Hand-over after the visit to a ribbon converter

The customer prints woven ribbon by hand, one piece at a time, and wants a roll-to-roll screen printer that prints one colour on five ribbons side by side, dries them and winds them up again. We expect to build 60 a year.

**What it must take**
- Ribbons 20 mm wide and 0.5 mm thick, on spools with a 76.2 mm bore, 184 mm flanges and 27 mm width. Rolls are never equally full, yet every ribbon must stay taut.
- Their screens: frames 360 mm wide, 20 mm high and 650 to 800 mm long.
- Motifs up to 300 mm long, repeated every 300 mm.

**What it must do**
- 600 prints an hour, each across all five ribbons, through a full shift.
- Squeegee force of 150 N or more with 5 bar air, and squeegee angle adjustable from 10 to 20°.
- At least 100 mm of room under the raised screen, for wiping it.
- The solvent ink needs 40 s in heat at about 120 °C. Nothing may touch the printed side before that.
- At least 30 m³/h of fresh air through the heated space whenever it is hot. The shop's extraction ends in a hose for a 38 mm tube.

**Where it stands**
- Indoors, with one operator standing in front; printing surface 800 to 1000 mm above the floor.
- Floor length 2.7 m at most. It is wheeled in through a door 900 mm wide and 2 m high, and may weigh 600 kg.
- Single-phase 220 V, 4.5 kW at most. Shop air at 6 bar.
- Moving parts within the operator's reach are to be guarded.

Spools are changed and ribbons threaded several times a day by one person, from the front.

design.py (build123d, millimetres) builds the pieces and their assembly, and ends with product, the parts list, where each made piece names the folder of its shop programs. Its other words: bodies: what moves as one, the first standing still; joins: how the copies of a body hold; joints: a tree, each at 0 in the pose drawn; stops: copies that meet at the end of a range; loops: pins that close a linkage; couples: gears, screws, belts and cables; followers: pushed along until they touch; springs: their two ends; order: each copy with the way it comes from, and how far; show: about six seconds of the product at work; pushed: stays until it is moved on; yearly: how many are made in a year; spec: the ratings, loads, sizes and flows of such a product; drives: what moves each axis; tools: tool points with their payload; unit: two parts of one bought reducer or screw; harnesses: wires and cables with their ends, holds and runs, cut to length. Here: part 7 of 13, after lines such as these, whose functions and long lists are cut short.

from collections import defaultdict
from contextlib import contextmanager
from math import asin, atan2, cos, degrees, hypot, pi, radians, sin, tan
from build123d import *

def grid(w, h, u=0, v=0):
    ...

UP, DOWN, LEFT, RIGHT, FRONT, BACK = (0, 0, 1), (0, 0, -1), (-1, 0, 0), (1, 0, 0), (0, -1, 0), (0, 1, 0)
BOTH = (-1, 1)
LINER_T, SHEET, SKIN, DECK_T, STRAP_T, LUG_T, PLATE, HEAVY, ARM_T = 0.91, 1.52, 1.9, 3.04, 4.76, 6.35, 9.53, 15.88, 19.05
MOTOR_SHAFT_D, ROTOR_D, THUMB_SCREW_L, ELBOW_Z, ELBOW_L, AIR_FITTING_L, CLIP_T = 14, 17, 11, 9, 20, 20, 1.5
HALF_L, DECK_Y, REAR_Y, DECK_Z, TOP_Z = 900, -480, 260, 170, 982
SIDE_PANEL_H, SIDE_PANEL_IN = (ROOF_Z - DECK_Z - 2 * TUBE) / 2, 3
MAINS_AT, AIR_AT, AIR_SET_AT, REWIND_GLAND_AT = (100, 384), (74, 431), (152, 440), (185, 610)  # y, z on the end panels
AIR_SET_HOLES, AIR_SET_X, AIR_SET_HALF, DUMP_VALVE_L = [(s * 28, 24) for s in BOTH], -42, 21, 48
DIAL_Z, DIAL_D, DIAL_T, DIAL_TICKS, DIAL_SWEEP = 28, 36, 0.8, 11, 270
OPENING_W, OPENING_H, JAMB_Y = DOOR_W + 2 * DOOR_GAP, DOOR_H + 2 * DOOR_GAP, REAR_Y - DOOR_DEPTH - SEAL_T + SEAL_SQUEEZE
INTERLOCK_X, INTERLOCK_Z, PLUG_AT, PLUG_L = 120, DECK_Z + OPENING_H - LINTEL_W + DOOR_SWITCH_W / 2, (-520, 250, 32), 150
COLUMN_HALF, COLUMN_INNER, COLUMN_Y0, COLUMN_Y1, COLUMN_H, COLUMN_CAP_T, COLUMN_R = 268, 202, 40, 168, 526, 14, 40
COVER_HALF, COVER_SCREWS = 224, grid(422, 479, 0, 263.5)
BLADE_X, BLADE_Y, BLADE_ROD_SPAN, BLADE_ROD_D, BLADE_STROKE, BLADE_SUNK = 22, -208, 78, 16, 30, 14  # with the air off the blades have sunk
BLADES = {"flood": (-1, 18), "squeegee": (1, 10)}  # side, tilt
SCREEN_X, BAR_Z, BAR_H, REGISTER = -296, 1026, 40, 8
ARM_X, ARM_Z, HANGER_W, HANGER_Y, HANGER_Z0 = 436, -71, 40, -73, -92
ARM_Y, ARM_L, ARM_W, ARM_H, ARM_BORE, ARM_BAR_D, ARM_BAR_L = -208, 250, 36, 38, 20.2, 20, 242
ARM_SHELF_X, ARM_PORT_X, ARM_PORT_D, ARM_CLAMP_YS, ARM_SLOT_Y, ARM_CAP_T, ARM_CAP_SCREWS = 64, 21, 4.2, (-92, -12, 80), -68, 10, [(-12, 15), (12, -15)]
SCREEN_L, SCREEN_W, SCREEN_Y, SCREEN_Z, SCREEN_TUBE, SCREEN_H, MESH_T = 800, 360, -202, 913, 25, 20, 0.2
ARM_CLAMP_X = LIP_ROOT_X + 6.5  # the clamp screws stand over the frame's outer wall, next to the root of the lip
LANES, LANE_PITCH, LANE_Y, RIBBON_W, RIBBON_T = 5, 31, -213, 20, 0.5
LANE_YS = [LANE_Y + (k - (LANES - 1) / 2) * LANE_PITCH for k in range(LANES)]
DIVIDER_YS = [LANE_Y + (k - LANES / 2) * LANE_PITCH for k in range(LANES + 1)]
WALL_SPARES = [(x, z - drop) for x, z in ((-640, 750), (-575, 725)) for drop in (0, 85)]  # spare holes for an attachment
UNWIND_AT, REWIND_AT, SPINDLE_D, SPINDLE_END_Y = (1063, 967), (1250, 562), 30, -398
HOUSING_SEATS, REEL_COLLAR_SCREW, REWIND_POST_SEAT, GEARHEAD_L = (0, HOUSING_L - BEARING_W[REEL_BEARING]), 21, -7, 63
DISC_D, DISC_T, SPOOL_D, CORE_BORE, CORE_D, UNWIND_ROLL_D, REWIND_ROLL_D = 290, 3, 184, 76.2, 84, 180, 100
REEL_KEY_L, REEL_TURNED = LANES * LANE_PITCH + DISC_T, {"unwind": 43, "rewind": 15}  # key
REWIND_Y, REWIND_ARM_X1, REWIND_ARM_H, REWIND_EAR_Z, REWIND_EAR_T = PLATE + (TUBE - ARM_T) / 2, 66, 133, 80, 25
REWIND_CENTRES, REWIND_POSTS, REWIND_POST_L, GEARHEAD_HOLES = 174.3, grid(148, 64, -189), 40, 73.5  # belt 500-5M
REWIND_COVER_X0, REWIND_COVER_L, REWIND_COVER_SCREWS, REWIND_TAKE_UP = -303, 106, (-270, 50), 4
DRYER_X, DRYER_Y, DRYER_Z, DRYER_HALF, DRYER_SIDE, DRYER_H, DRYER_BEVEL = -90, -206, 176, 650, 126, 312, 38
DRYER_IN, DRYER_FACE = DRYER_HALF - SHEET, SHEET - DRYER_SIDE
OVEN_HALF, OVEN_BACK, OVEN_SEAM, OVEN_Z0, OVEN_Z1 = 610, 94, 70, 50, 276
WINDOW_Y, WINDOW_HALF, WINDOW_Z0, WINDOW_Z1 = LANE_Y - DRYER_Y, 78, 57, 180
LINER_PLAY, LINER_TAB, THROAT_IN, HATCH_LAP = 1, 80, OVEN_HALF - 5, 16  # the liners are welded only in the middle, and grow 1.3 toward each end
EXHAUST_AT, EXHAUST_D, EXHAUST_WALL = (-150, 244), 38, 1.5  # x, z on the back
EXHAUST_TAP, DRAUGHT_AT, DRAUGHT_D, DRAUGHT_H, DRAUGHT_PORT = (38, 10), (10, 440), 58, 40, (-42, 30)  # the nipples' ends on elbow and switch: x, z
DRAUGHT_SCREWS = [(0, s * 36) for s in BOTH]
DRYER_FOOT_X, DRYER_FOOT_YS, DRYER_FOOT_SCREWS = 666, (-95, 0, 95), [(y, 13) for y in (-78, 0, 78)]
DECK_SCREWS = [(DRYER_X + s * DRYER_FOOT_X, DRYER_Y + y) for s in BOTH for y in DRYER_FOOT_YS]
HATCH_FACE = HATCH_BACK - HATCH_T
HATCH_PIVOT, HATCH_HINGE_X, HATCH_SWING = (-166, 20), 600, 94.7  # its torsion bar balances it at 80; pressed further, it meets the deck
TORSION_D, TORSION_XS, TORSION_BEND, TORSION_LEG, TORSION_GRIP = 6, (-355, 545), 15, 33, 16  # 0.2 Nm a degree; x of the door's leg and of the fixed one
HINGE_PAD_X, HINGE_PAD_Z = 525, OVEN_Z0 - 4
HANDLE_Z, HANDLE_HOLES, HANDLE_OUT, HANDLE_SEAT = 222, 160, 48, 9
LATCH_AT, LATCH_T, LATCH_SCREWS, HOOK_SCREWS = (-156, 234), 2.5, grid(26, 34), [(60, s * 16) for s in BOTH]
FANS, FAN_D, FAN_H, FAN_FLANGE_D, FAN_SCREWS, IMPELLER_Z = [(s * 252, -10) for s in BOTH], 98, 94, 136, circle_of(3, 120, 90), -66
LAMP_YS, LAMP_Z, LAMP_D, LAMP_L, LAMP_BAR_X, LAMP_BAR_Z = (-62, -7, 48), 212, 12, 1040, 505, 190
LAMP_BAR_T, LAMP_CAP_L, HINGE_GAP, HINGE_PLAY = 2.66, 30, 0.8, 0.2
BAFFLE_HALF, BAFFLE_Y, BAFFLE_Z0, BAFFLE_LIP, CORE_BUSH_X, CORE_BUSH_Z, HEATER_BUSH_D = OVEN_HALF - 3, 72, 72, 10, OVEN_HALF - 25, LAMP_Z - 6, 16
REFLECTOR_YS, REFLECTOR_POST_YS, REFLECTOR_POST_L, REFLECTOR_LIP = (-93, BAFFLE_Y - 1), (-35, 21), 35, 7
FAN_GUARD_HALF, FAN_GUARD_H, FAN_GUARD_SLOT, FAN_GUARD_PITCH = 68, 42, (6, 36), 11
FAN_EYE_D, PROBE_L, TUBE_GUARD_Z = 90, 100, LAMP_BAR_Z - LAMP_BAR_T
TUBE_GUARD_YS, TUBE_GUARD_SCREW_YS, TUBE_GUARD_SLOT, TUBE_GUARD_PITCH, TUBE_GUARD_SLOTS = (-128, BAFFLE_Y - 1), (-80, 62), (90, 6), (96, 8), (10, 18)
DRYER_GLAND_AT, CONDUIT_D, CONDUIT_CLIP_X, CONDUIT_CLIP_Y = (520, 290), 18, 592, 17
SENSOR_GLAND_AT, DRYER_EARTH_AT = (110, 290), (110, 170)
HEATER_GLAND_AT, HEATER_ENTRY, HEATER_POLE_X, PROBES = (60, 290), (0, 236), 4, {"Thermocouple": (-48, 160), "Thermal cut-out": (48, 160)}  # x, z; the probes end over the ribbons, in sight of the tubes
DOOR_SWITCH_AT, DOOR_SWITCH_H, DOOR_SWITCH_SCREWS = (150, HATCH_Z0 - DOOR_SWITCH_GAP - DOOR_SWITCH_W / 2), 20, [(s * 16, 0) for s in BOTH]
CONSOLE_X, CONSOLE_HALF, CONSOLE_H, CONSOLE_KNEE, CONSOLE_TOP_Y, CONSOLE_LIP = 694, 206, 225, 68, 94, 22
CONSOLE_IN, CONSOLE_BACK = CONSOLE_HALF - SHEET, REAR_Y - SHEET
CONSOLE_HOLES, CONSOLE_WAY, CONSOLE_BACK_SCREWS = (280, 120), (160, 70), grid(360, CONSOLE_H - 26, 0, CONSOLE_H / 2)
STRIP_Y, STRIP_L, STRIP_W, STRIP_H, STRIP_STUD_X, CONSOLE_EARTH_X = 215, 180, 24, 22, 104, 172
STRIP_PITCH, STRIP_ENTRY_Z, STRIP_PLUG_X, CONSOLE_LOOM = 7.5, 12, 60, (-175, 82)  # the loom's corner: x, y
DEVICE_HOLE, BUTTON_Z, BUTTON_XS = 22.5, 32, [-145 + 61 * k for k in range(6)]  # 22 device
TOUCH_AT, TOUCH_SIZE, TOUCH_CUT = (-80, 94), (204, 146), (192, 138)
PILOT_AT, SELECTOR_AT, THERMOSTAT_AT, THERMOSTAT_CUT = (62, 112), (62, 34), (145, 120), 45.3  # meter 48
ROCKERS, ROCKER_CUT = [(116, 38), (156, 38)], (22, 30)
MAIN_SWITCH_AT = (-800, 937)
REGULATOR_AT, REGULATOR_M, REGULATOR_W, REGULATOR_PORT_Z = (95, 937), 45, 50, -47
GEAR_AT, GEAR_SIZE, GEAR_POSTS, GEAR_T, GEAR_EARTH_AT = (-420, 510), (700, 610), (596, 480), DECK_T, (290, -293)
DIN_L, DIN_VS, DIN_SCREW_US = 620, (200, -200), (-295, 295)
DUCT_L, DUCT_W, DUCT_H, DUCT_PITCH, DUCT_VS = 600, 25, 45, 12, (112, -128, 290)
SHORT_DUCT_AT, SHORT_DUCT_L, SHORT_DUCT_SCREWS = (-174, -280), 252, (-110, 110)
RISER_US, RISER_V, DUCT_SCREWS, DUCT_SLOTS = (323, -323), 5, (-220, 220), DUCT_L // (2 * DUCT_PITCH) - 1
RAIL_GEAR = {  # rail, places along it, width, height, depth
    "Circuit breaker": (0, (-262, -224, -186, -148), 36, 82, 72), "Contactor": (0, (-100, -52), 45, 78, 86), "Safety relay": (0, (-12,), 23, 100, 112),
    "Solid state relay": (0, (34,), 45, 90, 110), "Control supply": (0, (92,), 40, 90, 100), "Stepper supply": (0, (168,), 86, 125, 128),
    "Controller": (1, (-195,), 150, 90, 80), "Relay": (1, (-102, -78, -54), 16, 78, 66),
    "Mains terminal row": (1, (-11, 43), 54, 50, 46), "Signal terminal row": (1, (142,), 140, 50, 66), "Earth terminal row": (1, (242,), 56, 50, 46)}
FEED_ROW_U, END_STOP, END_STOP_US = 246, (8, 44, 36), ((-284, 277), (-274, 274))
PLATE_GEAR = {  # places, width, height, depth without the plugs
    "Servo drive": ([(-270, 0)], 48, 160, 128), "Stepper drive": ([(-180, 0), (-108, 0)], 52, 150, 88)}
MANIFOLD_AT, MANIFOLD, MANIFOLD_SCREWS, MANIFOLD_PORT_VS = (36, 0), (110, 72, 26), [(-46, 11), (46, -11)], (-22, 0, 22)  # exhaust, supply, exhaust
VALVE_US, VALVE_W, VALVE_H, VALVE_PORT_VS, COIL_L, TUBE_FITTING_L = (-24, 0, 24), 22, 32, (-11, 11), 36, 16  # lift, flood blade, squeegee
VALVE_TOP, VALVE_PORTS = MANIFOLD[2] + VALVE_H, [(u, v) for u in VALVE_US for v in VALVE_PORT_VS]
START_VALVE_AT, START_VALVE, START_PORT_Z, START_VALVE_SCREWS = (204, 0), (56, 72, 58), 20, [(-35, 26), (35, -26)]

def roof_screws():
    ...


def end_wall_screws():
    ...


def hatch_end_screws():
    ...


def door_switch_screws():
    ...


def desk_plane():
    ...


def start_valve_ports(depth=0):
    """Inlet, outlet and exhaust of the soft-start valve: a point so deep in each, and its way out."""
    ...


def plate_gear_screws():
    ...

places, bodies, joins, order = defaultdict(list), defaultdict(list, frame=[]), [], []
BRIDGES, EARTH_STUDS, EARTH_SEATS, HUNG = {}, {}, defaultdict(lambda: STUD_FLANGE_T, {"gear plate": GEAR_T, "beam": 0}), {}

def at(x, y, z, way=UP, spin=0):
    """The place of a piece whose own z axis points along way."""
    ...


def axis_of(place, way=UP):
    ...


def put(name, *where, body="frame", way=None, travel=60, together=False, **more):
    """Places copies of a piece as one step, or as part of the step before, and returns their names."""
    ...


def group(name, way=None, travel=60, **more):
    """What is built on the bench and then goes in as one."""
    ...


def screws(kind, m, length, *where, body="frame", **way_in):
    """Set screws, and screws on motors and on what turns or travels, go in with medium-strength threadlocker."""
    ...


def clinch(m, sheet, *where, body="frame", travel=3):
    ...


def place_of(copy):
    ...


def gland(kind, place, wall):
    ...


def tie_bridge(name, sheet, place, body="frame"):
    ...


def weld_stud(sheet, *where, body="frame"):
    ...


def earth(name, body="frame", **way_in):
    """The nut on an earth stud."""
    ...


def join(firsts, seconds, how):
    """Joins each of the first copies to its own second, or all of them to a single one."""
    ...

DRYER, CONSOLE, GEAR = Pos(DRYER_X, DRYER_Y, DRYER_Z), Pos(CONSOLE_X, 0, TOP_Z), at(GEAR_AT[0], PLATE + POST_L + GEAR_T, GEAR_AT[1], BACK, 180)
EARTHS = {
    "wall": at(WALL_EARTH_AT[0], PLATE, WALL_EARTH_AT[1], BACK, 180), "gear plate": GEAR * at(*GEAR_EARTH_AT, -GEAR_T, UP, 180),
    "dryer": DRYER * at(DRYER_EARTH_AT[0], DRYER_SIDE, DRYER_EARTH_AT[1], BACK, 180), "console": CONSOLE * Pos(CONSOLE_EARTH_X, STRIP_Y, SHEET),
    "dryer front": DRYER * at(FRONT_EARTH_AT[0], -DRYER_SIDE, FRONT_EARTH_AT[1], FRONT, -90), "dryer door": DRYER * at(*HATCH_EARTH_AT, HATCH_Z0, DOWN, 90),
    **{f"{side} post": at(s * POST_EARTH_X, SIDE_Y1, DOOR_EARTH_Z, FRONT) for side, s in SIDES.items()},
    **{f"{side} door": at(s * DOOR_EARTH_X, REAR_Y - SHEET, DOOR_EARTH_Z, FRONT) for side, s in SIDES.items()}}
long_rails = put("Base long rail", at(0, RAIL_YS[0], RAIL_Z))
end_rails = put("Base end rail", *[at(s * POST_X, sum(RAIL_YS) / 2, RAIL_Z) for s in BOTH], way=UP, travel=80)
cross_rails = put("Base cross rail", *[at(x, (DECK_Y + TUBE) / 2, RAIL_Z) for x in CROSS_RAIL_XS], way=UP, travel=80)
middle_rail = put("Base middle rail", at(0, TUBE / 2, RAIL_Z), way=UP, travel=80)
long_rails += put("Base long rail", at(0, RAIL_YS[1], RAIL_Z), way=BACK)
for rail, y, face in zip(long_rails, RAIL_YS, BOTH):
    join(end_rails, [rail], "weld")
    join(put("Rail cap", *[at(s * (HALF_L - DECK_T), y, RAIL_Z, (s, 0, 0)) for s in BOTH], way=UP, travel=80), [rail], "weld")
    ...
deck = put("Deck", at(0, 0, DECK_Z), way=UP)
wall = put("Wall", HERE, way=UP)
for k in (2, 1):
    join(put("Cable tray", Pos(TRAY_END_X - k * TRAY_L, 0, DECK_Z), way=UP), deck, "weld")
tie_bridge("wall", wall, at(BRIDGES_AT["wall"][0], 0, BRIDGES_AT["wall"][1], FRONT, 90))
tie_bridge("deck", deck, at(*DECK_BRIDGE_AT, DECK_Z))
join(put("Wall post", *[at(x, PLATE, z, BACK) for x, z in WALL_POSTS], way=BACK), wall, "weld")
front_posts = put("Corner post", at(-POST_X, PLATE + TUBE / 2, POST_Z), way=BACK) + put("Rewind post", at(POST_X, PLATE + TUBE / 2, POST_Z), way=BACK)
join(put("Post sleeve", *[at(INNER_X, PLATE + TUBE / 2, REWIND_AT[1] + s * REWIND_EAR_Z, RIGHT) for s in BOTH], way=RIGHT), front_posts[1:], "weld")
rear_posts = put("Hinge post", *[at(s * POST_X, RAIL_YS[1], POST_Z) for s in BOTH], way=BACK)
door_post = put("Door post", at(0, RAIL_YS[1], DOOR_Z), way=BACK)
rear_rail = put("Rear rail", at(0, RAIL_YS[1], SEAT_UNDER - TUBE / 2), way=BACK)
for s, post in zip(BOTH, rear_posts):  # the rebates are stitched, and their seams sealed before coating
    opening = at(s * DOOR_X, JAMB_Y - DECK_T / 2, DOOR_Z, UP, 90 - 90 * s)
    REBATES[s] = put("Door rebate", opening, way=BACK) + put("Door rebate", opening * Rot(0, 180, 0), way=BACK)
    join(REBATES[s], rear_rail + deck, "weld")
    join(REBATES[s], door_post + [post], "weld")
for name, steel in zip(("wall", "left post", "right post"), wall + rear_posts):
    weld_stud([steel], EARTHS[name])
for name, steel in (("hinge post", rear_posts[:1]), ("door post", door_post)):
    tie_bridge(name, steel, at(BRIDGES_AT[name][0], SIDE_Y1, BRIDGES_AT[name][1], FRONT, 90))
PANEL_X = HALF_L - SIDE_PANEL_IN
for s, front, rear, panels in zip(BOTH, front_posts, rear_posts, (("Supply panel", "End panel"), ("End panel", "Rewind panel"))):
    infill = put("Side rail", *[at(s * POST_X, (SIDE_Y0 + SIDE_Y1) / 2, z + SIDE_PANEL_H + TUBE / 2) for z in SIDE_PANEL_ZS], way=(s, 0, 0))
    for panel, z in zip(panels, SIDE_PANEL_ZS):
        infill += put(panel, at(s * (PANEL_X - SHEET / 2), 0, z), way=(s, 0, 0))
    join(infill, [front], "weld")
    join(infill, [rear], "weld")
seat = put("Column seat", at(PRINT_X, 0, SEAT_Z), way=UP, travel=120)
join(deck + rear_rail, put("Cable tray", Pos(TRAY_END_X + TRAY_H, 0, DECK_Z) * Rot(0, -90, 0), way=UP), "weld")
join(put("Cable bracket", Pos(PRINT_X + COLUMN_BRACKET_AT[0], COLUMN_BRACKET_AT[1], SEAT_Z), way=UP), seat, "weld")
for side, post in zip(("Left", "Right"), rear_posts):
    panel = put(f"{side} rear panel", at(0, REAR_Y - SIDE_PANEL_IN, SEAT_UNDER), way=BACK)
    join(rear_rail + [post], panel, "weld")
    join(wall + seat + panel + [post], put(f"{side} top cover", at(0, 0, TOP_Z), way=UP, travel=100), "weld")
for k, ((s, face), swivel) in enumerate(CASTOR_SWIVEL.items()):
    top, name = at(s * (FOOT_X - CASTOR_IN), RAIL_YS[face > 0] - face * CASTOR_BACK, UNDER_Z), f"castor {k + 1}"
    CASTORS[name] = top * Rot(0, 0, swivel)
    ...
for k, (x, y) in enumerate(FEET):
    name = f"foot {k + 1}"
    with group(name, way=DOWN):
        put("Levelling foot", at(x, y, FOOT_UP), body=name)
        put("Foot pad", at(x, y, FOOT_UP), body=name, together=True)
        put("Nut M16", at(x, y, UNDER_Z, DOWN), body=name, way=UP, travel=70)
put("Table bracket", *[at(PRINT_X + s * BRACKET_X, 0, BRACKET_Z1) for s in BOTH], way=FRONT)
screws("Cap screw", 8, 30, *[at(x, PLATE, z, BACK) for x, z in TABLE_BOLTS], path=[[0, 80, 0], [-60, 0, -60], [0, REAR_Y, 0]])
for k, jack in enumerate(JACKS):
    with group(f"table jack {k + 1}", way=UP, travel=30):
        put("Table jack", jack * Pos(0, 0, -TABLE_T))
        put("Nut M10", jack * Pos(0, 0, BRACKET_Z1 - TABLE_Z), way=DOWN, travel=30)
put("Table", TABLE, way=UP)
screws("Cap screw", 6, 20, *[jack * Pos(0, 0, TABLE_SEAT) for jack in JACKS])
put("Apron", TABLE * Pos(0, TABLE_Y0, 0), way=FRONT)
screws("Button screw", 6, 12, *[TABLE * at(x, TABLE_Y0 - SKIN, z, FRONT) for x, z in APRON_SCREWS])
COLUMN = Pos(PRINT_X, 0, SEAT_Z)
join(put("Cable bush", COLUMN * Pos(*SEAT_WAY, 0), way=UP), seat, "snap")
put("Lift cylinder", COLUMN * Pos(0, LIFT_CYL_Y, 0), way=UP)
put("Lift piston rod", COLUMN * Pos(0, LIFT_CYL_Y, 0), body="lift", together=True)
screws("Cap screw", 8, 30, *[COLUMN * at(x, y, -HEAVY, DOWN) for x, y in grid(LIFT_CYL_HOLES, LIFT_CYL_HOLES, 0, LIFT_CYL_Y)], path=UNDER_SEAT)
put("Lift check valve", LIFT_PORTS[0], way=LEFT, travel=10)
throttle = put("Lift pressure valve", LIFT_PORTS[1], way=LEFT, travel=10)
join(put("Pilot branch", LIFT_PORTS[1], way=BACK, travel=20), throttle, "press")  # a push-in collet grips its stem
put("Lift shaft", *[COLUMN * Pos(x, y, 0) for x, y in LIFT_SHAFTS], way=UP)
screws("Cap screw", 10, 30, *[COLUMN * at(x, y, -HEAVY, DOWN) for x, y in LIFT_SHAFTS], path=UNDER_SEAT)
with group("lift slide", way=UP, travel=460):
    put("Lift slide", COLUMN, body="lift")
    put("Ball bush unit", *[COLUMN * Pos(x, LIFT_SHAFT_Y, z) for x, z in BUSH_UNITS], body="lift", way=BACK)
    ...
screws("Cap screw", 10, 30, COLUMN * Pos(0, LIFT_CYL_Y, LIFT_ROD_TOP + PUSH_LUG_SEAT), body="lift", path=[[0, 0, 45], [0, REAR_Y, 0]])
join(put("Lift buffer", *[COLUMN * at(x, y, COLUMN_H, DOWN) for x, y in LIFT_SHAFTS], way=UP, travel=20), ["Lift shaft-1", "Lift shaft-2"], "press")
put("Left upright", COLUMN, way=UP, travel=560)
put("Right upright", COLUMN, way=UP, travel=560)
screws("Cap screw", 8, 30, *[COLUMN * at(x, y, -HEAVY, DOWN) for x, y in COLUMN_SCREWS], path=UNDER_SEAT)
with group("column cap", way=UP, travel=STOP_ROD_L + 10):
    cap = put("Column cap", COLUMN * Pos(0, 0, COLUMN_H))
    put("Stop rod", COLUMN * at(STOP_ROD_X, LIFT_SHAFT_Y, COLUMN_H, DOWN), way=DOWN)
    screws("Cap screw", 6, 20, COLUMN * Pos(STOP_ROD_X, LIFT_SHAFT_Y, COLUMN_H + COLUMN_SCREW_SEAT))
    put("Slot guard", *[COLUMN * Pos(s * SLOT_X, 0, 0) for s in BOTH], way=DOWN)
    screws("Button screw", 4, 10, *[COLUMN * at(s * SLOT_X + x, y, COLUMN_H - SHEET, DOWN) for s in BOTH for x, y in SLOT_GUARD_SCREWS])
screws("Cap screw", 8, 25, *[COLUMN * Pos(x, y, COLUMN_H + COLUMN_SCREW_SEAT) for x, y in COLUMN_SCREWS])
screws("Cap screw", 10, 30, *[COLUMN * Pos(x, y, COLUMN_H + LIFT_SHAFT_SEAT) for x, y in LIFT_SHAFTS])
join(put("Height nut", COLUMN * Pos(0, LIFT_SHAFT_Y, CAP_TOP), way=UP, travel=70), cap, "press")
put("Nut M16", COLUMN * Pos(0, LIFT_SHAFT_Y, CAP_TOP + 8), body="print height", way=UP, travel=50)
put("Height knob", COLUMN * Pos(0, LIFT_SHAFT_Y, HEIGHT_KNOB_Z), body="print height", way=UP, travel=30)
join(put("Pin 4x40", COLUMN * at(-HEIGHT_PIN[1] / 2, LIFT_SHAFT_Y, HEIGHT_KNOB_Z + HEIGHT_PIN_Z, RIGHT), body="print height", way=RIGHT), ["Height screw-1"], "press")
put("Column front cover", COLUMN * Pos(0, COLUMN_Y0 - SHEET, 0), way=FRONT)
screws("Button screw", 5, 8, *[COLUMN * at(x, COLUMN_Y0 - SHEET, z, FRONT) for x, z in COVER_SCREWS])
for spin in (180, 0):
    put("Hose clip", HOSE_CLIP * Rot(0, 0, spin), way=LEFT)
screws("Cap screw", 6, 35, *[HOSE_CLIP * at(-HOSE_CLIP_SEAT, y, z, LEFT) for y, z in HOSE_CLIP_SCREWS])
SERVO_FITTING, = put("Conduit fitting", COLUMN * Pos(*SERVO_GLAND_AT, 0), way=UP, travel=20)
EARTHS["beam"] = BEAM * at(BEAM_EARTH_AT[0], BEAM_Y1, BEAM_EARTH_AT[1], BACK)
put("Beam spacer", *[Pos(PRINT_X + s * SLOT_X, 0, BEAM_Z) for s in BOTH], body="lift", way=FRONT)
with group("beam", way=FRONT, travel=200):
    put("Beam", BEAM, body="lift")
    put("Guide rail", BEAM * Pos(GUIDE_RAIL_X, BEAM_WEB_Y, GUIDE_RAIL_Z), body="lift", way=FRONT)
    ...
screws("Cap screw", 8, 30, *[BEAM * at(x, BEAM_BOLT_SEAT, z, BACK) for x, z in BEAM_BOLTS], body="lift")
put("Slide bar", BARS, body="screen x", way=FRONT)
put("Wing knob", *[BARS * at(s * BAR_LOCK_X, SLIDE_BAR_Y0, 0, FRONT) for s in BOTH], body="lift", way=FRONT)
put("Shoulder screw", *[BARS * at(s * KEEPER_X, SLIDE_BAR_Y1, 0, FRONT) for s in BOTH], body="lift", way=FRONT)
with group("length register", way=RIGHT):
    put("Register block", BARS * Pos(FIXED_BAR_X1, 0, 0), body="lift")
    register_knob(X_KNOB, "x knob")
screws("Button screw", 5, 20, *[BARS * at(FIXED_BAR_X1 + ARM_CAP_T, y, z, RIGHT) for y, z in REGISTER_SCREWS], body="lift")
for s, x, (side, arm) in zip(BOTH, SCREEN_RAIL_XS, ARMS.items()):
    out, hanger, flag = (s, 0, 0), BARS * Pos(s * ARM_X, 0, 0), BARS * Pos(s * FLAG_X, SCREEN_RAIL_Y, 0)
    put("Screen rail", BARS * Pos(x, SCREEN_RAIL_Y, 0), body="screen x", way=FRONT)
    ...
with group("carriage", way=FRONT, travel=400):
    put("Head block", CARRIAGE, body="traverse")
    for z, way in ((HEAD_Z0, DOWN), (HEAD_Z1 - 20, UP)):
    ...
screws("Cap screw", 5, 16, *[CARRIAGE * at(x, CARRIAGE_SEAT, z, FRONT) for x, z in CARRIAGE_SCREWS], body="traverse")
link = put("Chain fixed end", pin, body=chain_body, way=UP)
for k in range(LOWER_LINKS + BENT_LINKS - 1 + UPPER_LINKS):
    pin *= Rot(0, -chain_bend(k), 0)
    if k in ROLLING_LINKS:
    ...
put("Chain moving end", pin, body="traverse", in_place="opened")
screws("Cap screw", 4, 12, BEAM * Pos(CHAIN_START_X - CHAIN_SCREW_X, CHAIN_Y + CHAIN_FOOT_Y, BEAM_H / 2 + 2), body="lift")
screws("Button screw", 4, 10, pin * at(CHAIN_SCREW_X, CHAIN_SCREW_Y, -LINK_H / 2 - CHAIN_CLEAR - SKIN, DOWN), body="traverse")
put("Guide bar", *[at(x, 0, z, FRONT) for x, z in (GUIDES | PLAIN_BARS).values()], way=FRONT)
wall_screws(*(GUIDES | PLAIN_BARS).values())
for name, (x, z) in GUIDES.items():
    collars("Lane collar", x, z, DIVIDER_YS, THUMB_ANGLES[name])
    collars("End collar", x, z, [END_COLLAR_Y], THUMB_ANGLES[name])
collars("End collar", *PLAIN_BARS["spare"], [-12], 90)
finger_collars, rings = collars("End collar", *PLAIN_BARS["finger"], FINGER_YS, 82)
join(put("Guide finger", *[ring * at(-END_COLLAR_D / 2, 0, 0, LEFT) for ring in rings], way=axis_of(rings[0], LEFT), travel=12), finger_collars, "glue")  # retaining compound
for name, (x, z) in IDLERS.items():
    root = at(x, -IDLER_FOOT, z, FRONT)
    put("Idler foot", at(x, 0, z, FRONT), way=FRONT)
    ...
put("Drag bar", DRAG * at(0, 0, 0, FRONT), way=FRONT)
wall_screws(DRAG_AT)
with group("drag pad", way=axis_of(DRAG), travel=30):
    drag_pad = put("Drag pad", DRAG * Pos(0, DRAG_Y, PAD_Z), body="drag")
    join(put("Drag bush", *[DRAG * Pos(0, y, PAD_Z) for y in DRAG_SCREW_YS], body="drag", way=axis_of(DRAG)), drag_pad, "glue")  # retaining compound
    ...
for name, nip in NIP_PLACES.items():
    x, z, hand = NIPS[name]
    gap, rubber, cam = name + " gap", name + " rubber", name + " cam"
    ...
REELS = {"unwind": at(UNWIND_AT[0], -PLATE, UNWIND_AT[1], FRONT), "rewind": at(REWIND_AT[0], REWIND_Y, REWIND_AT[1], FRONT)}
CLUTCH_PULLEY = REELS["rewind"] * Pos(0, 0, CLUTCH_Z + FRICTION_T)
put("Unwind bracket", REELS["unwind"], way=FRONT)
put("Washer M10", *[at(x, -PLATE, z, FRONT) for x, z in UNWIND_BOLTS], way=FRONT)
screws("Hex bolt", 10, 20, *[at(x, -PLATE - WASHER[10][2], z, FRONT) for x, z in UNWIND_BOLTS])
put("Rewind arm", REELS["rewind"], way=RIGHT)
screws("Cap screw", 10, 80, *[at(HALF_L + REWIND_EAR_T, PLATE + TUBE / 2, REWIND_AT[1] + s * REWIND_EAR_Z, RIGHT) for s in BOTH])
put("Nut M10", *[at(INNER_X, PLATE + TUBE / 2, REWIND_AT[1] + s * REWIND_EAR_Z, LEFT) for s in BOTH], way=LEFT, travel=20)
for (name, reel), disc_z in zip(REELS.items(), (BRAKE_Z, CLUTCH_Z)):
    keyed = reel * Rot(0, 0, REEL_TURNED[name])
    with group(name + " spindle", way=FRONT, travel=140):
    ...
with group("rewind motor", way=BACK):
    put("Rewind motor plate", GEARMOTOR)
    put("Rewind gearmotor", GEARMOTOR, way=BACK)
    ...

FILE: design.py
screws("Cap screw", 6, 25, *[REELS["rewind"] * Pos(u, v, REWIND_POST_SEAT) for u, v in REWIND_POSTS])
put("Rewind belt", CLUTCH_PULLEY * Rot(0, 0, 180), in_place="wound")
put("Rewind cover", Pos(REWIND_AT[0] + (REWIND_COVER_X0 + REWIND_ARM_X1 + 2) / 2, REWIND_Y + REWIND_COVER_L, REWIND_AT[1]) * Rot(180, 0, 0), way=BACK, travel=260)
screws("Button screw", 4, 10, *[REELS["rewind"] * at(x, -REWIND_ARM_H / 2 - SHEET, -ARM_T / 2, FRONT) for x in REWIND_COVER_SCREWS])
for name, turned in REEL_TURNED.items():
    x, _, z = REELS[name].position
    rear, front = at(x, DIVIDER_YS[-1] + DISC_T / 2, z, BACK, 180), at(x, DIVIDER_YS[0] - DISC_T / 2, z, FRONT)
    put("Reel collar", rear, body=name, way=FRONT, travel=320)
    screws("Set screw", 8, 12, rear * at(0, SPINDLE_D / 2 + 12, REEL_COLLAR_SCREW, BACK), body=name)
    key = at(x, LANE_Y, z, FRONT, turned) * Pos(0, SPINDLE_D / 2, 0)
    put("Reel key", key, body=name, way=axis_of(key, BACK), travel=20)
    for k, y in reversed(list(enumerate(DIVIDER_YS))):
        put("Reel disc", at(x, y, z, FRONT, turned + 90), body=name, way=FRONT, travel=300)
        if k:
            lane = at(x, LANE_YS[k - 1], z, FRONT, turned + 90)
            with group(f"{name} adaptor {k}", way=FRONT, travel=300):
                adaptor, tip = put("Core adaptor", lane, body=name), lane * at(0, CORE_BORE / 2, 0, BACK)
                join(put("Core plunger", tip, body=name, way=axis_of(tip), travel=20), adaptor, "press")
            put("Ribbon spool", at(x, LANE_YS[k - 1], z, FRONT), body=name, way=FRONT, travel=300)
    put("Reel collar", front, body=name, way=FRONT, travel=130)
    screws("Set screw", 8, 12, front * at(0, SPINDLE_D / 2 + 12, REEL_COLLAR_SCREW, BACK), body=name)

# ---- Dryer
THROAT_X, END_WOOL_X, HATCH_AXIS = (DRYER_IN + THROAT_IN) / 2, (DRYER_IN + OVEN_HALF + LINER_T) / 2, DRYER * Pos(0, *HATCH_PIVOT)
LATCHES = {f"{side} latch": DRYER * at(s * DRYER_HALF, *LATCH_AT, (s, 0, 0)) for s, side in zip(BOTH, ("left", "right"))}
WALL_GLANDS = dict(zip(("heater", "sensors"), put("Cable gland", *[at(x, 0, z, FRONT) for x, z in (HEATER_GLAND_AT, SENSOR_GLAND_AT)], way=FRONT, travel=12)))  # with multi-hole inserts
FAN_FITTING, = put("Conduit fitting", at(DRYER_GLAND_AT[0], 0, DRYER_GLAND_AT[1], FRONT), way=FRONT, travel=12)
DRAUGHT = at(DRAUGHT_AT[0], 0, DRAUGHT_AT[1], FRONT)
put("Extraction switch", DRAUGHT, way=FRONT)
screws("Button screw", 4, 10, *[DRAUGHT * Pos(u, v, 3) for u, v in DRAUGHT_SCREWS])
screws("Set screw", 5, 6, *[at(x, 0, z, FRONT) for x, z in WALL_SPARES])
with group("dryer", way=FRONT, travel=420):
    shell = put("Dryer shell", DRYER)
    weld_stud(shell, EARTHS["dryer"])
    clinch(5, shell, *[DRYER * at(x, y, DRYER_H - SHEET, DOWN) for x, y in roof_screws()])
    clinch(6, shell, *[DRYER * at(x, DRYER_SIDE - SHEET, z, FRONT) for x, z in PROBES.values()])
    join(put("Gland boss", DRYER * at(HEATER_ENTRY[0], DRYER_SIDE - SHEET, HEATER_ENTRY[1], FRONT), way=FRONT), shell, "weld")
    put("Shell wool", DRYER, way=FRONT, travel=260)
    with group("oven liner", way=FRONT, travel=240):
        liner, floor = put("Oven liner", DRYER), put("Oven floor", DRYER, way=DOWN)
        join(floor, liner, "weld")
        for spin in (180, 0):
            join(put("Impeller guard", *[DRYER * at(x, y, OVEN_Z1, UP, spin) for x, y in FANS], way=FRONT, travel=220), liner, "weld")
        for s in BOTH:
            end = put("Oven end", DRYER * Pos(s * (OVEN_HALF + LINER_T / 2), 0, 0), way=(s, 0, 0))
            join(liner + floor, end, "weld")  # TIG, like all seams of the dryer
    with group("dryer front", way=FRONT):
        front = put("Dryer front", DRYER)
        weld_stud(front, EARTHS["dryer front"])
        clinch(4, front, *[DRYER * at(x, DRYER_FACE, z, BACK) for x, z in door_switch_screws()])
        pads = put("Hinge pad", *[DRYER * Pos(s * (DRYER_IN + HINGE_PAD_X) / 2, DRYER_FACE, (HINGE_PAD_Z + SHEET) / 2) for s in BOTH], way=BACK)
        join(pads, front, "weld")
    join(shell + liner + floor, front, "weld")  # liner and floor only at their tabs
    join(put("Exhaust elbow", DRYER * at(EXHAUST_AT[0], DRYER_SIDE, EXHAUST_AT[1], BACK), way=BACK, travel=40), shell, "weld")
    lamp_bars = put("Lamp bar", *[DRYER * Pos(s * LAMP_BAR_X, 0, LAMP_BAR_Z) for s in BOTH], way=FRONT, travel=240)
    join(lamp_bars, liner, "weld")
    with group("air baffle", way=FRONT, travel=220):  # the heater's cores are tied on its back before it goes in
        baffle = put("Air baffle", DRYER)
        join(put("Heater bush", *[DRYER * at(s * CORE_BUSH_X, BAFFLE_Y, CORE_BUSH_Z, FRONT) for s in BOTH], way=FRONT, travel=20), baffle, "glue")
    join(lamp_bars, baffle, "weld")
    lugs = put("Hinge lug", *[DRYER * Pos(s * (HATCH_HINGE_X + LUG_T + HINGE_GAP), *HATCH_PIVOT) for s in BOTH], way=FRONT)
    join(lugs + put("Torsion anchor", HATCH_AXIS * Pos(TORSION_XS[1], 0, 0), way=FRONT), front, "weld")
    for s, hinge_pad in zip(BOTH, pads):
        out = (s, 0, 0)
        put("End wool", DRYER * Pos(s * END_WOOL_X, 0, 0), way=out)
        with group(f"dryer end {(s + 3) // 2}", way=out):
            end = put("Dryer end", DRYER * Pos(s * (DRYER_HALF - SHEET / 2), 0, 0))
            clinch(5, end, *[DRYER * at(s * DRYER_IN, y, z, (-s, 0, 0)) for y, z in end_wall_screws()])
            for a in (0, 180):
                join(put("Throat half", DRYER * Pos(s * THROAT_X, WINDOW_Y, (WINDOW_Z0 + WINDOW_Z1) / 2) * Rot(a, 0, 0), way=(-s, 0, 0)), end, "weld")
        join(shell + front + [hinge_pad], end, "weld")
    for s, latch in zip(BOTH, LATCHES.values()):
        out = (s, 0, 0)
        put("Dryer foot", at(DRYER_X + s * DRYER_HALF, DRYER_Y, DECK_Z, UP, 90 - 90 * s), way=out)
        screws("Button screw", 5, 8, *[DRYER * at(s * (DRYER_HALF + DECK_T), y, z, out) for y, z in DRYER_FOOT_SCREWS])
        put("Latch hook", latch, way=out)
        screws("Button screw", 5, 8, *[latch * Pos(u, v, LATCH_T) for u, v in HOOK_SCREWS])
    for (x, y), fan in zip(FANS, ("left fan", "right fan")):
        top = DRYER * Pos(x, y, DRYER_H)
        put("Fan flange", top, way=UP, travel=90)
        put("Fan motor", top, together=True)
        put("Fan shaft", top, body=fan, together=True)
        screws("Button screw", 5, 8, *[top * Pos(u, v, 4) for u, v in FAN_SCREWS])
        put("Impeller", top * Pos(0, 0, IMPELLER_Z), body=fan, path=[[0, 0, -FAN_GUARD_H], [0, -220, 0]])
        screws("Set screw", 5, 6, top * at(0, -9, IMPELLER_Z - 6, FRONT), body=fan, way=FRONT, travel=220)  # through the guard's middle slot
    join(put("Heater bush", DRYER * at(HEATER_ENTRY[0], OVEN_BACK, HEATER_ENTRY[1], FRONT), way=FRONT, travel=250), liner, "glue")  # fire cement
    DRYER_GLAND, = put("Cable gland", DRYER * at(HEATER_ENTRY[0], DRYER_SIDE, HEATER_ENTRY[1], BACK), way=BACK, travel=20)
    for name, (x, z) in PROBES.items():
        put(name, DRYER * at(x, DRYER_SIDE, z, BACK), way=BACK, travel=PROBE_L + 2)
    DOOR_SWITCH = DRYER * at(DOOR_SWITCH_AT[0], -DRYER_SIDE, DOOR_SWITCH_AT[1], FRONT)
    put("Door switch", DOOR_SWITCH, way=FRONT)
    screws("Button screw", 4, 25, *[DOOR_SWITCH * Pos(u, v, DOOR_SWITCH_H) for u, v in DOOR_SWITCH_SCREWS])
    holders = put("Lamp holder", *[DRYER * Pos(s * LAMP_BAR_X, y, LAMP_BAR_Z) for s in BOTH for y in LAMP_YS], path=[[0, 0, 10], [0, -220, 0]])
    tubes = []
    for y in LAMP_YS[::-1]:
        tubes[:0] = put("Infrared tube", DRYER * at(0, y, LAMP_Z, RIGHT), path=[[0, 0, 12], [0, -220, 0]])
        put("Tube terminal", *[DRYER * at(s * LAMP_L / 2, y, LAMP_Z, (s, 0, 0)) for s in BOTH], together=True)
    join(holders, 2 * tubes, "snap")
    posts = [DRYER * Pos(s * LAMP_BAR_X, y, LAMP_BAR_Z) for s in BOTH for y in REFLECTOR_POST_YS]
    put("Reflector post", *posts, path=[[0, 0, 40], [0, -220, 0]])
    put("Nut M4", *[DRYER * at(s * LAMP_BAR_X, y, LAMP_BAR_Z - LAMP_BAR_T, DOWN) for s in BOTH for y in LAMP_YS + REFLECTOR_POST_YS], path=[[0, 0, -10], [0, -220, 0]])
    put("Reflector", DRYER * Pos(0, 0, LAMP_BAR_Z + REFLECTOR_POST_L), path=[[0, 0, REFLECTOR_LIP], [0, -220, 0]])
    screws("Button screw", 4, 6, *[post * Pos(0, 0, REFLECTOR_POST_L + LINER_T) for post in posts], path=[[0, 0, 12], [0, -220, 0]])
    put("Tube guard", DRYER * Pos(0, 0, TUBE_GUARD_Z), path=[[0, 0, -6], [0, -220, 0]])
    screws("Button screw", 4, 6, *[DRYER * at(s * LAMP_BAR_X, y, TUBE_GUARD_Z - LINER_T, DOWN) for s in BOTH for y in TUBE_GUARD_SCREW_YS], path=[[0, 0, -12], [0, -220, 0]])
    put("Conduit clip", DRYER * Pos(CONDUIT_CLIP_X, 0, DRYER_H), way=UP)
    screws("Button screw", 5, 8, DRYER * Pos(CONDUIT_CLIP_X, CONDUIT_CLIP_Y, DRYER_H + CLIP_T))
    join(put("Dryer gasket", DRYER, way=FRONT), front, "glue")
    with group("dryer door", way=FRONT):
        skin = put("Dryer door", DRYER, body="dryer door")
        weld_stud(skin, EARTHS["dryer door"], body="dryer door")
        clinch(6, skin, *[DRYER * at(s * HANDLE_HOLES / 2, HATCH_FACE + SHEET, HANDLE_Z, BACK) for s in BOTH], body="dryer door")
        for s in BOTH:
            end = put("Dryer door end", DRYER * Pos(s * (DRYER_HALF - SHEET / 2), 0, 0), body="dryer door", way=(s, 0, 0))
            clinch(5, end, *[DRYER * at(s * DRYER_IN, y, z, (-s, 0, 0)) for y, z in hatch_end_screws()], body="dryer door")
            join(end, skin, "weld")
        join(put("Hinge eye", *[DRYER * Pos(s * HATCH_HINGE_X, *HATCH_PIVOT) for s in BOTH], body="dryer door", way=DOWN), skin, "weld")
        join(put("Torsion arm", HATCH_AXIS * Pos(TORSION_XS[0], 0, 0), body="dryer door", way=DOWN), skin, "weld")
        put("Door wool", DRYER, body="dryer door", way=BACK)
        with group("door liner", way=BACK):
            rim = put("Dryer door frame", DRYER, body="dryer door")
            join(put("Dryer door liner", DRYER, body="dryer door", way=FRONT), rim, "weld")
        join(rim, skin, "weld")
        handle = DRYER * at(0, HATCH_FACE, HANDLE_Z, FRONT)
        put("Door handle", handle, body="dryer door", way=FRONT)
        screws("Cap screw", 6, 16, *[handle * Pos(s * HANDLE_HOLES / 2, 0, HANDLE_SEAT) for s in BOTH], body="dryer door")
    for s, (name, latch) in zip(BOTH, LATCHES.items()):
        put("Shoulder screw", DRYER * at(s * (HATCH_HINGE_X + LUG_T / 2 + HINGE_GAP), *HATCH_PIVOT, (-s, 0, 0)), way=(-s, 0, 0), travel=25)
        put("Latch base", latch, body="dryer door", path=[[0, 5, 0], [s * 60, 0, 0]])
        put("Latch lever", latch, body=name, together=True)
        put("Latch grip", latch, body=name, together=True)
        put("Latch loop", latch, body=name + " loop", together=True)
        screws("Button screw", 5, 8, *[latch * Pos(u, v, LATCH_T) for u, v in LATCH_SCREWS], body="dryer door")
    put("Torsion bar", HATCH_AXIS, way=FRONT)
    for x, body in zip(TORSION_XS, ("dryer door", "frame")):
        screws("Set screw", 5, 6, HATCH_AXIS * at(x - TORSION_D / 2 - 6, TORSION_LEG - TORSION_GRIP / 2, 0, LEFT), body=body)
    earth("dryer front")
    earth("dryer door", body="dryer door")
DRYER_MOUNTED = screws("Button screw", 5, 8, *[at(x, y, DECK_Z + DECK_T) for x, y in DECK_SCREWS])[-1]

# ---- Console
DESK = CONSOLE * desk_plane().location


def device(place, wall, *parts, **way_in):
    """A 22 mm device goes in from the front; its last part, which holds the terminals, screws on behind the panel."""
    for k, part in enumerate(parts[:-1]):
        put(part, place, way=axis_of(place), travel=20, together=k > 0)
    put(parts[-1], place * at(0, 0, -wall, DOWN), **way_in or {"way": axis_of(place, DOWN), "travel": 16})


with group("console", way=UP):
    floor = put("Console floor", CONSOLE)
    strip_studs = [CONSOLE * Pos(s * STRIP_STUD_X, STRIP_Y, SHEET) for s in BOTH]
    weld_stud(floor, EARTHS["console"], *strip_studs)
    tie_bridge("console", floor, CONSOLE * at(CONSOLE_LOOM[0], 150, SHEET, UP, -90))
    shell = put("Console shell", CONSOLE, way=UP)
    clinch(5, floor, *[CONSOLE * Pos(x, y, SHEET) for x, y in grid(*CONSOLE_HOLES, 0, REAR_Y / 2)])
    for k, sheet in enumerate((floor, shell)):
        clinch(5, sheet, *[CONSOLE * at(x, CONSOLE_BACK - SHEET, z, FRONT) for x, z in CONSOLE_BACK_SCREWS[k::2]])
    sides = put("Console side", *[CONSOLE * Pos(s * (CONSOLE_HALF - SHEET / 2), 0, 0) for s in BOTH], way=UP, travel=240)
    join(sides + floor, shell, "weld")  # TIG
    join(sides, floor, "weld")
    for parts, (u, v) in ((("Touch panel", "Touch glass"), TOUCH_AT), (("Thermostat",), THERMOSTAT_AT)):
        unit = [put(part, DESK * Pos(u, v, 0), way=axis_of(DESK), travel=90, together=k > 0) for k, part in enumerate(parts)]
        join(put(parts[0] + " clamp", DESK * Pos(u, v, 0), way=axis_of(DESK, DOWN), travel=40 if parts[1:] else 80), unit[0], "clamp")
    for u, v in ROCKERS:
        join(put("Rocker frame", DESK * Pos(u, v, 0), way=axis_of(DESK), travel=30), shell, "snap")
        put("Rocker key", DESK * Pos(u, v, 0), together=True)
    device(DESK * Pos(*PILOT_AT, 0), SHEET, "Pilot lamp", "Pilot lamp block")
    device(DESK * Pos(*SELECTOR_AT, 0), SHEET, "Selector bezel", "Selector knob", "Selector block")
    for x, kind in zip(BUTTON_XS, ("Emergency", "Start", "Stop", "Jog", "Jog", "Jog")):
        unit = kind if kind == "Emergency" else "Button"
        device(CONSOLE * at(x, 0, BUTTON_Z, FRONT), SHEET, unit + " bezel", kind + " button", unit + " block", path=[[0, 120, 0], [0, 0, 40], [0, 150, 0]])
    put("Terminal strip", CONSOLE * Pos(0, STRIP_Y, SHEET), path=[[0, 0, 30], [0, 80, 0]])
    put("Nut M6", *[stud * Pos(0, 0, 3) for stud in strip_studs], way=UP, travel=20)
screws("Button screw", 5, 8, *[CONSOLE * at(x, y, -SKIN, DOWN) for x, y in grid(*CONSOLE_HOLES, 0, REAR_Y / 2)], path=[[0, 0, -170], [0, REAR_Y, 0]])
put("Edge trim", CONSOLE * Pos(0, REAR_Y / 2, 0), in_place="wound")  # pushed on along the edge

# ---- Supplies and gear plate
AIR_SET = Pos(-PANEL_X, *AIR_SET_AT)
VALVE_BASE = GEAR * Pos(*MANIFOLD_AT, 0)
VALVES = [VALVE_BASE * Pos(u, 0, MANIFOLD[2]) for u in VALVE_US]
MANIFOLD_PORTS = [VALVE_BASE * at(MANIFOLD[0] / 2, v, MANIFOLD[2] / 2, RIGHT) for v in MANIFOLD_PORT_VS]
START_BASE, REGULATOR = GEAR * Pos(*START_VALVE_AT, 0), at(REGULATOR_AT[0], REAR_Y - SIDE_PANEL_IN, REGULATOR_AT[1], BACK, 180)
START_PORTS = [START_BASE * at(*mouth, way) for mouth, way in start_valve_ports()]
REGULATOR_PORTS = [REGULATOR * at(s * REGULATOR_W / 2, 0, REGULATOR_PORT_Z, (s, 0, 0)) for s in BOTH]  # in, out
device(at(MAIN_SWITCH_AT[0], REAR_Y - SIDE_PANEL_IN, MAIN_SWITCH_AT[1], BACK), SKIN, "Main switch", "Main switch block", path=[[0, -45, 0], [0, 0, -130], [0, 120, 0]])
MAINS_GLAND = gland("Cable gland", at(-PANEL_X, *MAINS_AT, LEFT), SHEET)
REWIND_GLAND = gland("Cable gland", at(PANEL_X, *REWIND_GLAND_AT, RIGHT), SHEET)
put("Grommet", at(-PANEL_X, *AIR_AT, LEFT), way=LEFT, travel=10)
clinch(5, ["Supply panel-1"], *[AIR_SET * at(SHEET, y, z, RIGHT) for y, z in AIR_SET_HOLES], travel=70)
put("Air set", AIR_SET, way=LEFT)
put("Air set knob", AIR_SET * Pos(AIR_SET_X, 0, 0), together=True)
for name, out in (("Air gauge", 0), ("Gauge dial", DIAL_Z)):
    put(name, AIR_SET * at(AIR_SET_X - AIR_SET_HALF - out, 0, 4, LEFT, 180), together=True)
screws("Button screw", 5, 8, *[AIR_SET * at(-2.5, y, z, LEFT) for y, z in AIR_SET_HOLES])
put("Dump valve", AIR_SET * at(AIR_SET_X, AIR_SET_HALF, 0, BACK), way=BACK, travel=12)
for y, way in ((-AIR_SET_HALF, FRONT), (AIR_SET_HALF + DUMP_VALVE_L, BACK)):
    put("Air fitting", AIR_SET * at(AIR_SET_X, y, 0, way), way=way, travel=12)
put("Mains plug", at(*PLUG_AT, RIGHT), way=BACK, travel=120)
with group("squeegee regulator", path=[[0, -75, 0], [0, 0, -150], [0, 220, 0]]):
    put("Squeegee regulator", REGULATOR)
    REGULATOR_IN, REGULATOR_OUT = [put("Tube fitting", port, way=axis_of(port), travel=12)[0] for port in REGULATOR_PORTS]
put("Regulator nut", REGULATOR, way=BACK, travel=40)
INTERLOCKS, UNDER_LINTEL = [at(s * INTERLOCK_X, JAMB_Y - DECK_T, INTERLOCK_Z, FRONT, 180) for s in BOTH], [[0, -27, 0], [0, 0, -40], [0, 120, 0]]
for switch in INTERLOCKS:
    put("Door switch", switch, path=UNDER_LINTEL)
    screws("Button screw", 4, 25, *[switch * Pos(u, v, DOOR_SWITCH_H) for u, v in DOOR_SWITCH_SCREWS], path=UNDER_LINTEL)

with group("gear plate", way=BACK, travel=220):
    put("Gear plate", GEAR)
    EARTH_STUDS["gear plate"], = screws("Cap screw", 6, 16, EARTHS["gear plate"] * at(0, 0, 0, DOWN))
    rails = put("Din rail", *[GEAR * Pos(0, v, 0) for v in DIN_VS], way=BACK)
    screws("Button screw", 5, 8, *[GEAR * Pos(u, v, 1) for u in DIN_SCREW_US for v in DIN_VS])
    for name, (spots, *_) in PLATE_GEAR.items():
        put(name, *[GEAR * Pos(u, v, 0) for u, v in spots], way=BACK)
    screws("Button screw", 5, 8, *[GEAR * Pos(u, v, 3) for u, v in plate_gear_screws()])
    put("Valve manifold", VALVE_BASE, way=BACK)
    put("Valve coil", *[valve * Pos(0, -(MANIFOLD[1] + COIL_L) / 2, 0) for valve in VALVES], together=True)
    screws("Button screw", 5, 30, *[VALVE_BASE * Pos(u, v, MANIFOLD[2]) for u, v in MANIFOLD_SCREWS])
    VALVE_FITTINGS = put("Tube fitting", *[VALVE_BASE * Pos(u, v, VALVE_TOP) for u, v in VALVE_PORTS], way=BACK, travel=12)
    put("Air fitting", MANIFOLD_PORTS[1], way=LEFT, travel=12)
    put("Silencer", *MANIFOLD_PORTS[::2], way=LEFT, travel=12)
    with group("soft-start valve", way=BACK):
        put("Soft-start valve", START_BASE)
        for name, port in zip(("Air fitting", "Air fitting", "Silencer"), START_PORTS):
            put(name, port, way=axis_of(port), travel=12)
    screws("Button screw", 5, 8, *[START_BASE * Pos(u, v, 3) for u, v in START_VALVE_SCREWS])
    ducts = put("Wiring duct", *[GEAR * Pos(0, v, 0) for v in DUCT_VS], path=[[0, 10, 0], [GEAR_SIZE[0], 0, 0]])
    RISERS = put("Wiring duct", *[GEAR * at(u, RISER_V, 0, UP, 90) for u in RISER_US], way=BACK)
    screws("Button screw", 5, 8, *[duct * Pos(u, 0, 1.5) for duct in places["Wiring duct"] for u in DUCT_SCREWS])
    short_duct = put("Short duct", GEAR * Pos(*SHORT_DUCT_AT, 0), way=BACK)
    screws("Button screw", 5, 8, *[GEAR * Pos(SHORT_DUCT_AT[0] + u, SHORT_DUCT_AT[1], 1.5) for u in SHORT_DUCT_SCREWS])
    DUCTS = dict(zip((*DUCT_VS, SHORT_DUCT_AT[1]), ducts + short_duct))
    for name, (rail, spots, *_) in RAIL_GEAR.items():
        for u in spots:
            join(put(name, GEAR * Pos(u, DIN_VS[rail], 0), way=BACK), [rails[rail]], "snap")
    join(put("Mains terminal row", GEAR * Pos(FEED_ROW_U, DIN_VS[0], 0), way=BACK), rails[:1], "snap")
    for rail, v, spots in zip(rails, DIN_VS, END_STOP_US):
        join(put("Rail end stop", *[GEAR * Pos(u, v, 0) for u in spots], way=BACK), [rail], "snap")
    join(put("Duct lid", place_of(ducts[2]) * Pos(0, 0, DUCT_H), path=[[0, 10, 0], [GEAR_SIZE[0], 0, 0]]), ducts[2:], "snap")  # it slides in behind the lip, once the plate is wired
WIRED = screws("Hex bolt", 8, 12, *[GEAR * Pos(u, v, 0) for u, v in grid(*GEAR_POSTS)])[-1]

# ---- The machine is piped and wired at this step, with cabinet, column and console open; then earth nuts, duct lids and covers go on
for name in ("wall", "gear plate", "console", "dryer"):
    earth(name)
EARTH_STUDS["beam"], = screws("Button screw", 6, 12, EARTHS["beam"], body="lift")
for lid, troughs in (("Duct lid", ducts[:2] + RISERS), ("Short duct lid", short_duct)):
    join(put(lid, *[place_of(duct) * Pos(0, 0, DUCT_H) for duct in troughs], way=BACK, travel=180), troughs, "snap")
put("Console back", CONSOLE * Pos(0, CONSOLE_BACK, 0), way=BACK)
screws("Button screw", 5, 8, *[CONSOLE * at(x, REAR_Y, z, BACK) for x, z in CONSOLE_BACK_SCREWS])
put("Column rear cover", COLUMN * Pos(0, COLUMN_Y1, 0), path=[[0, 2, 0], [0, 0, COLUMN_H + 40]])
screws("Button screw", 5, 8, *[COLUMN * at(x, COLUMN_Y1 + SHEET, z, BACK) for x, z in COVER_SCREWS])

# ---- Ribbons, from the operator's side to the wall
RIBBONS = {"Coral ribbon": "#ff5a48", "Violet ribbon": "#4a22d0", "Green ribbon": "#19c424", "Amber ribbon": "#ff9a22", "Red ribbon": "#b8281c"}
for name, y in zip(RIBBONS, LANE_YS):
    put(name, Pos(0, y, 0), in_place="threaded")

# ---- Screen
BLADES_RAISED = {copy: [0, 0, BLADE_SUNK] for body in bodies if body.split()[0] in BLADES for copy in bodies[body]}
put("Screen mesh", at(SCREEN_X, SCREEN_Y, SCREEN_Z), body="screen y", way=FRONT, travel=380, aside=BLADES_RAISED)
put("Screen frame", at(SCREEN_X, SCREEN_Y, SCREEN_Z + MESH_T), body="screen y", together=True)
put("Screen clamp knob", *[at(SCREEN_X + s * (ARM_X - ARM_CLAMP_X), ARM_Y + y, SCREEN_Z + MESH_T + SCREEN_H + 65) for s in BOTH for y in ARM_CLAMP_YS], body="screen y", way=UP, travel=40)
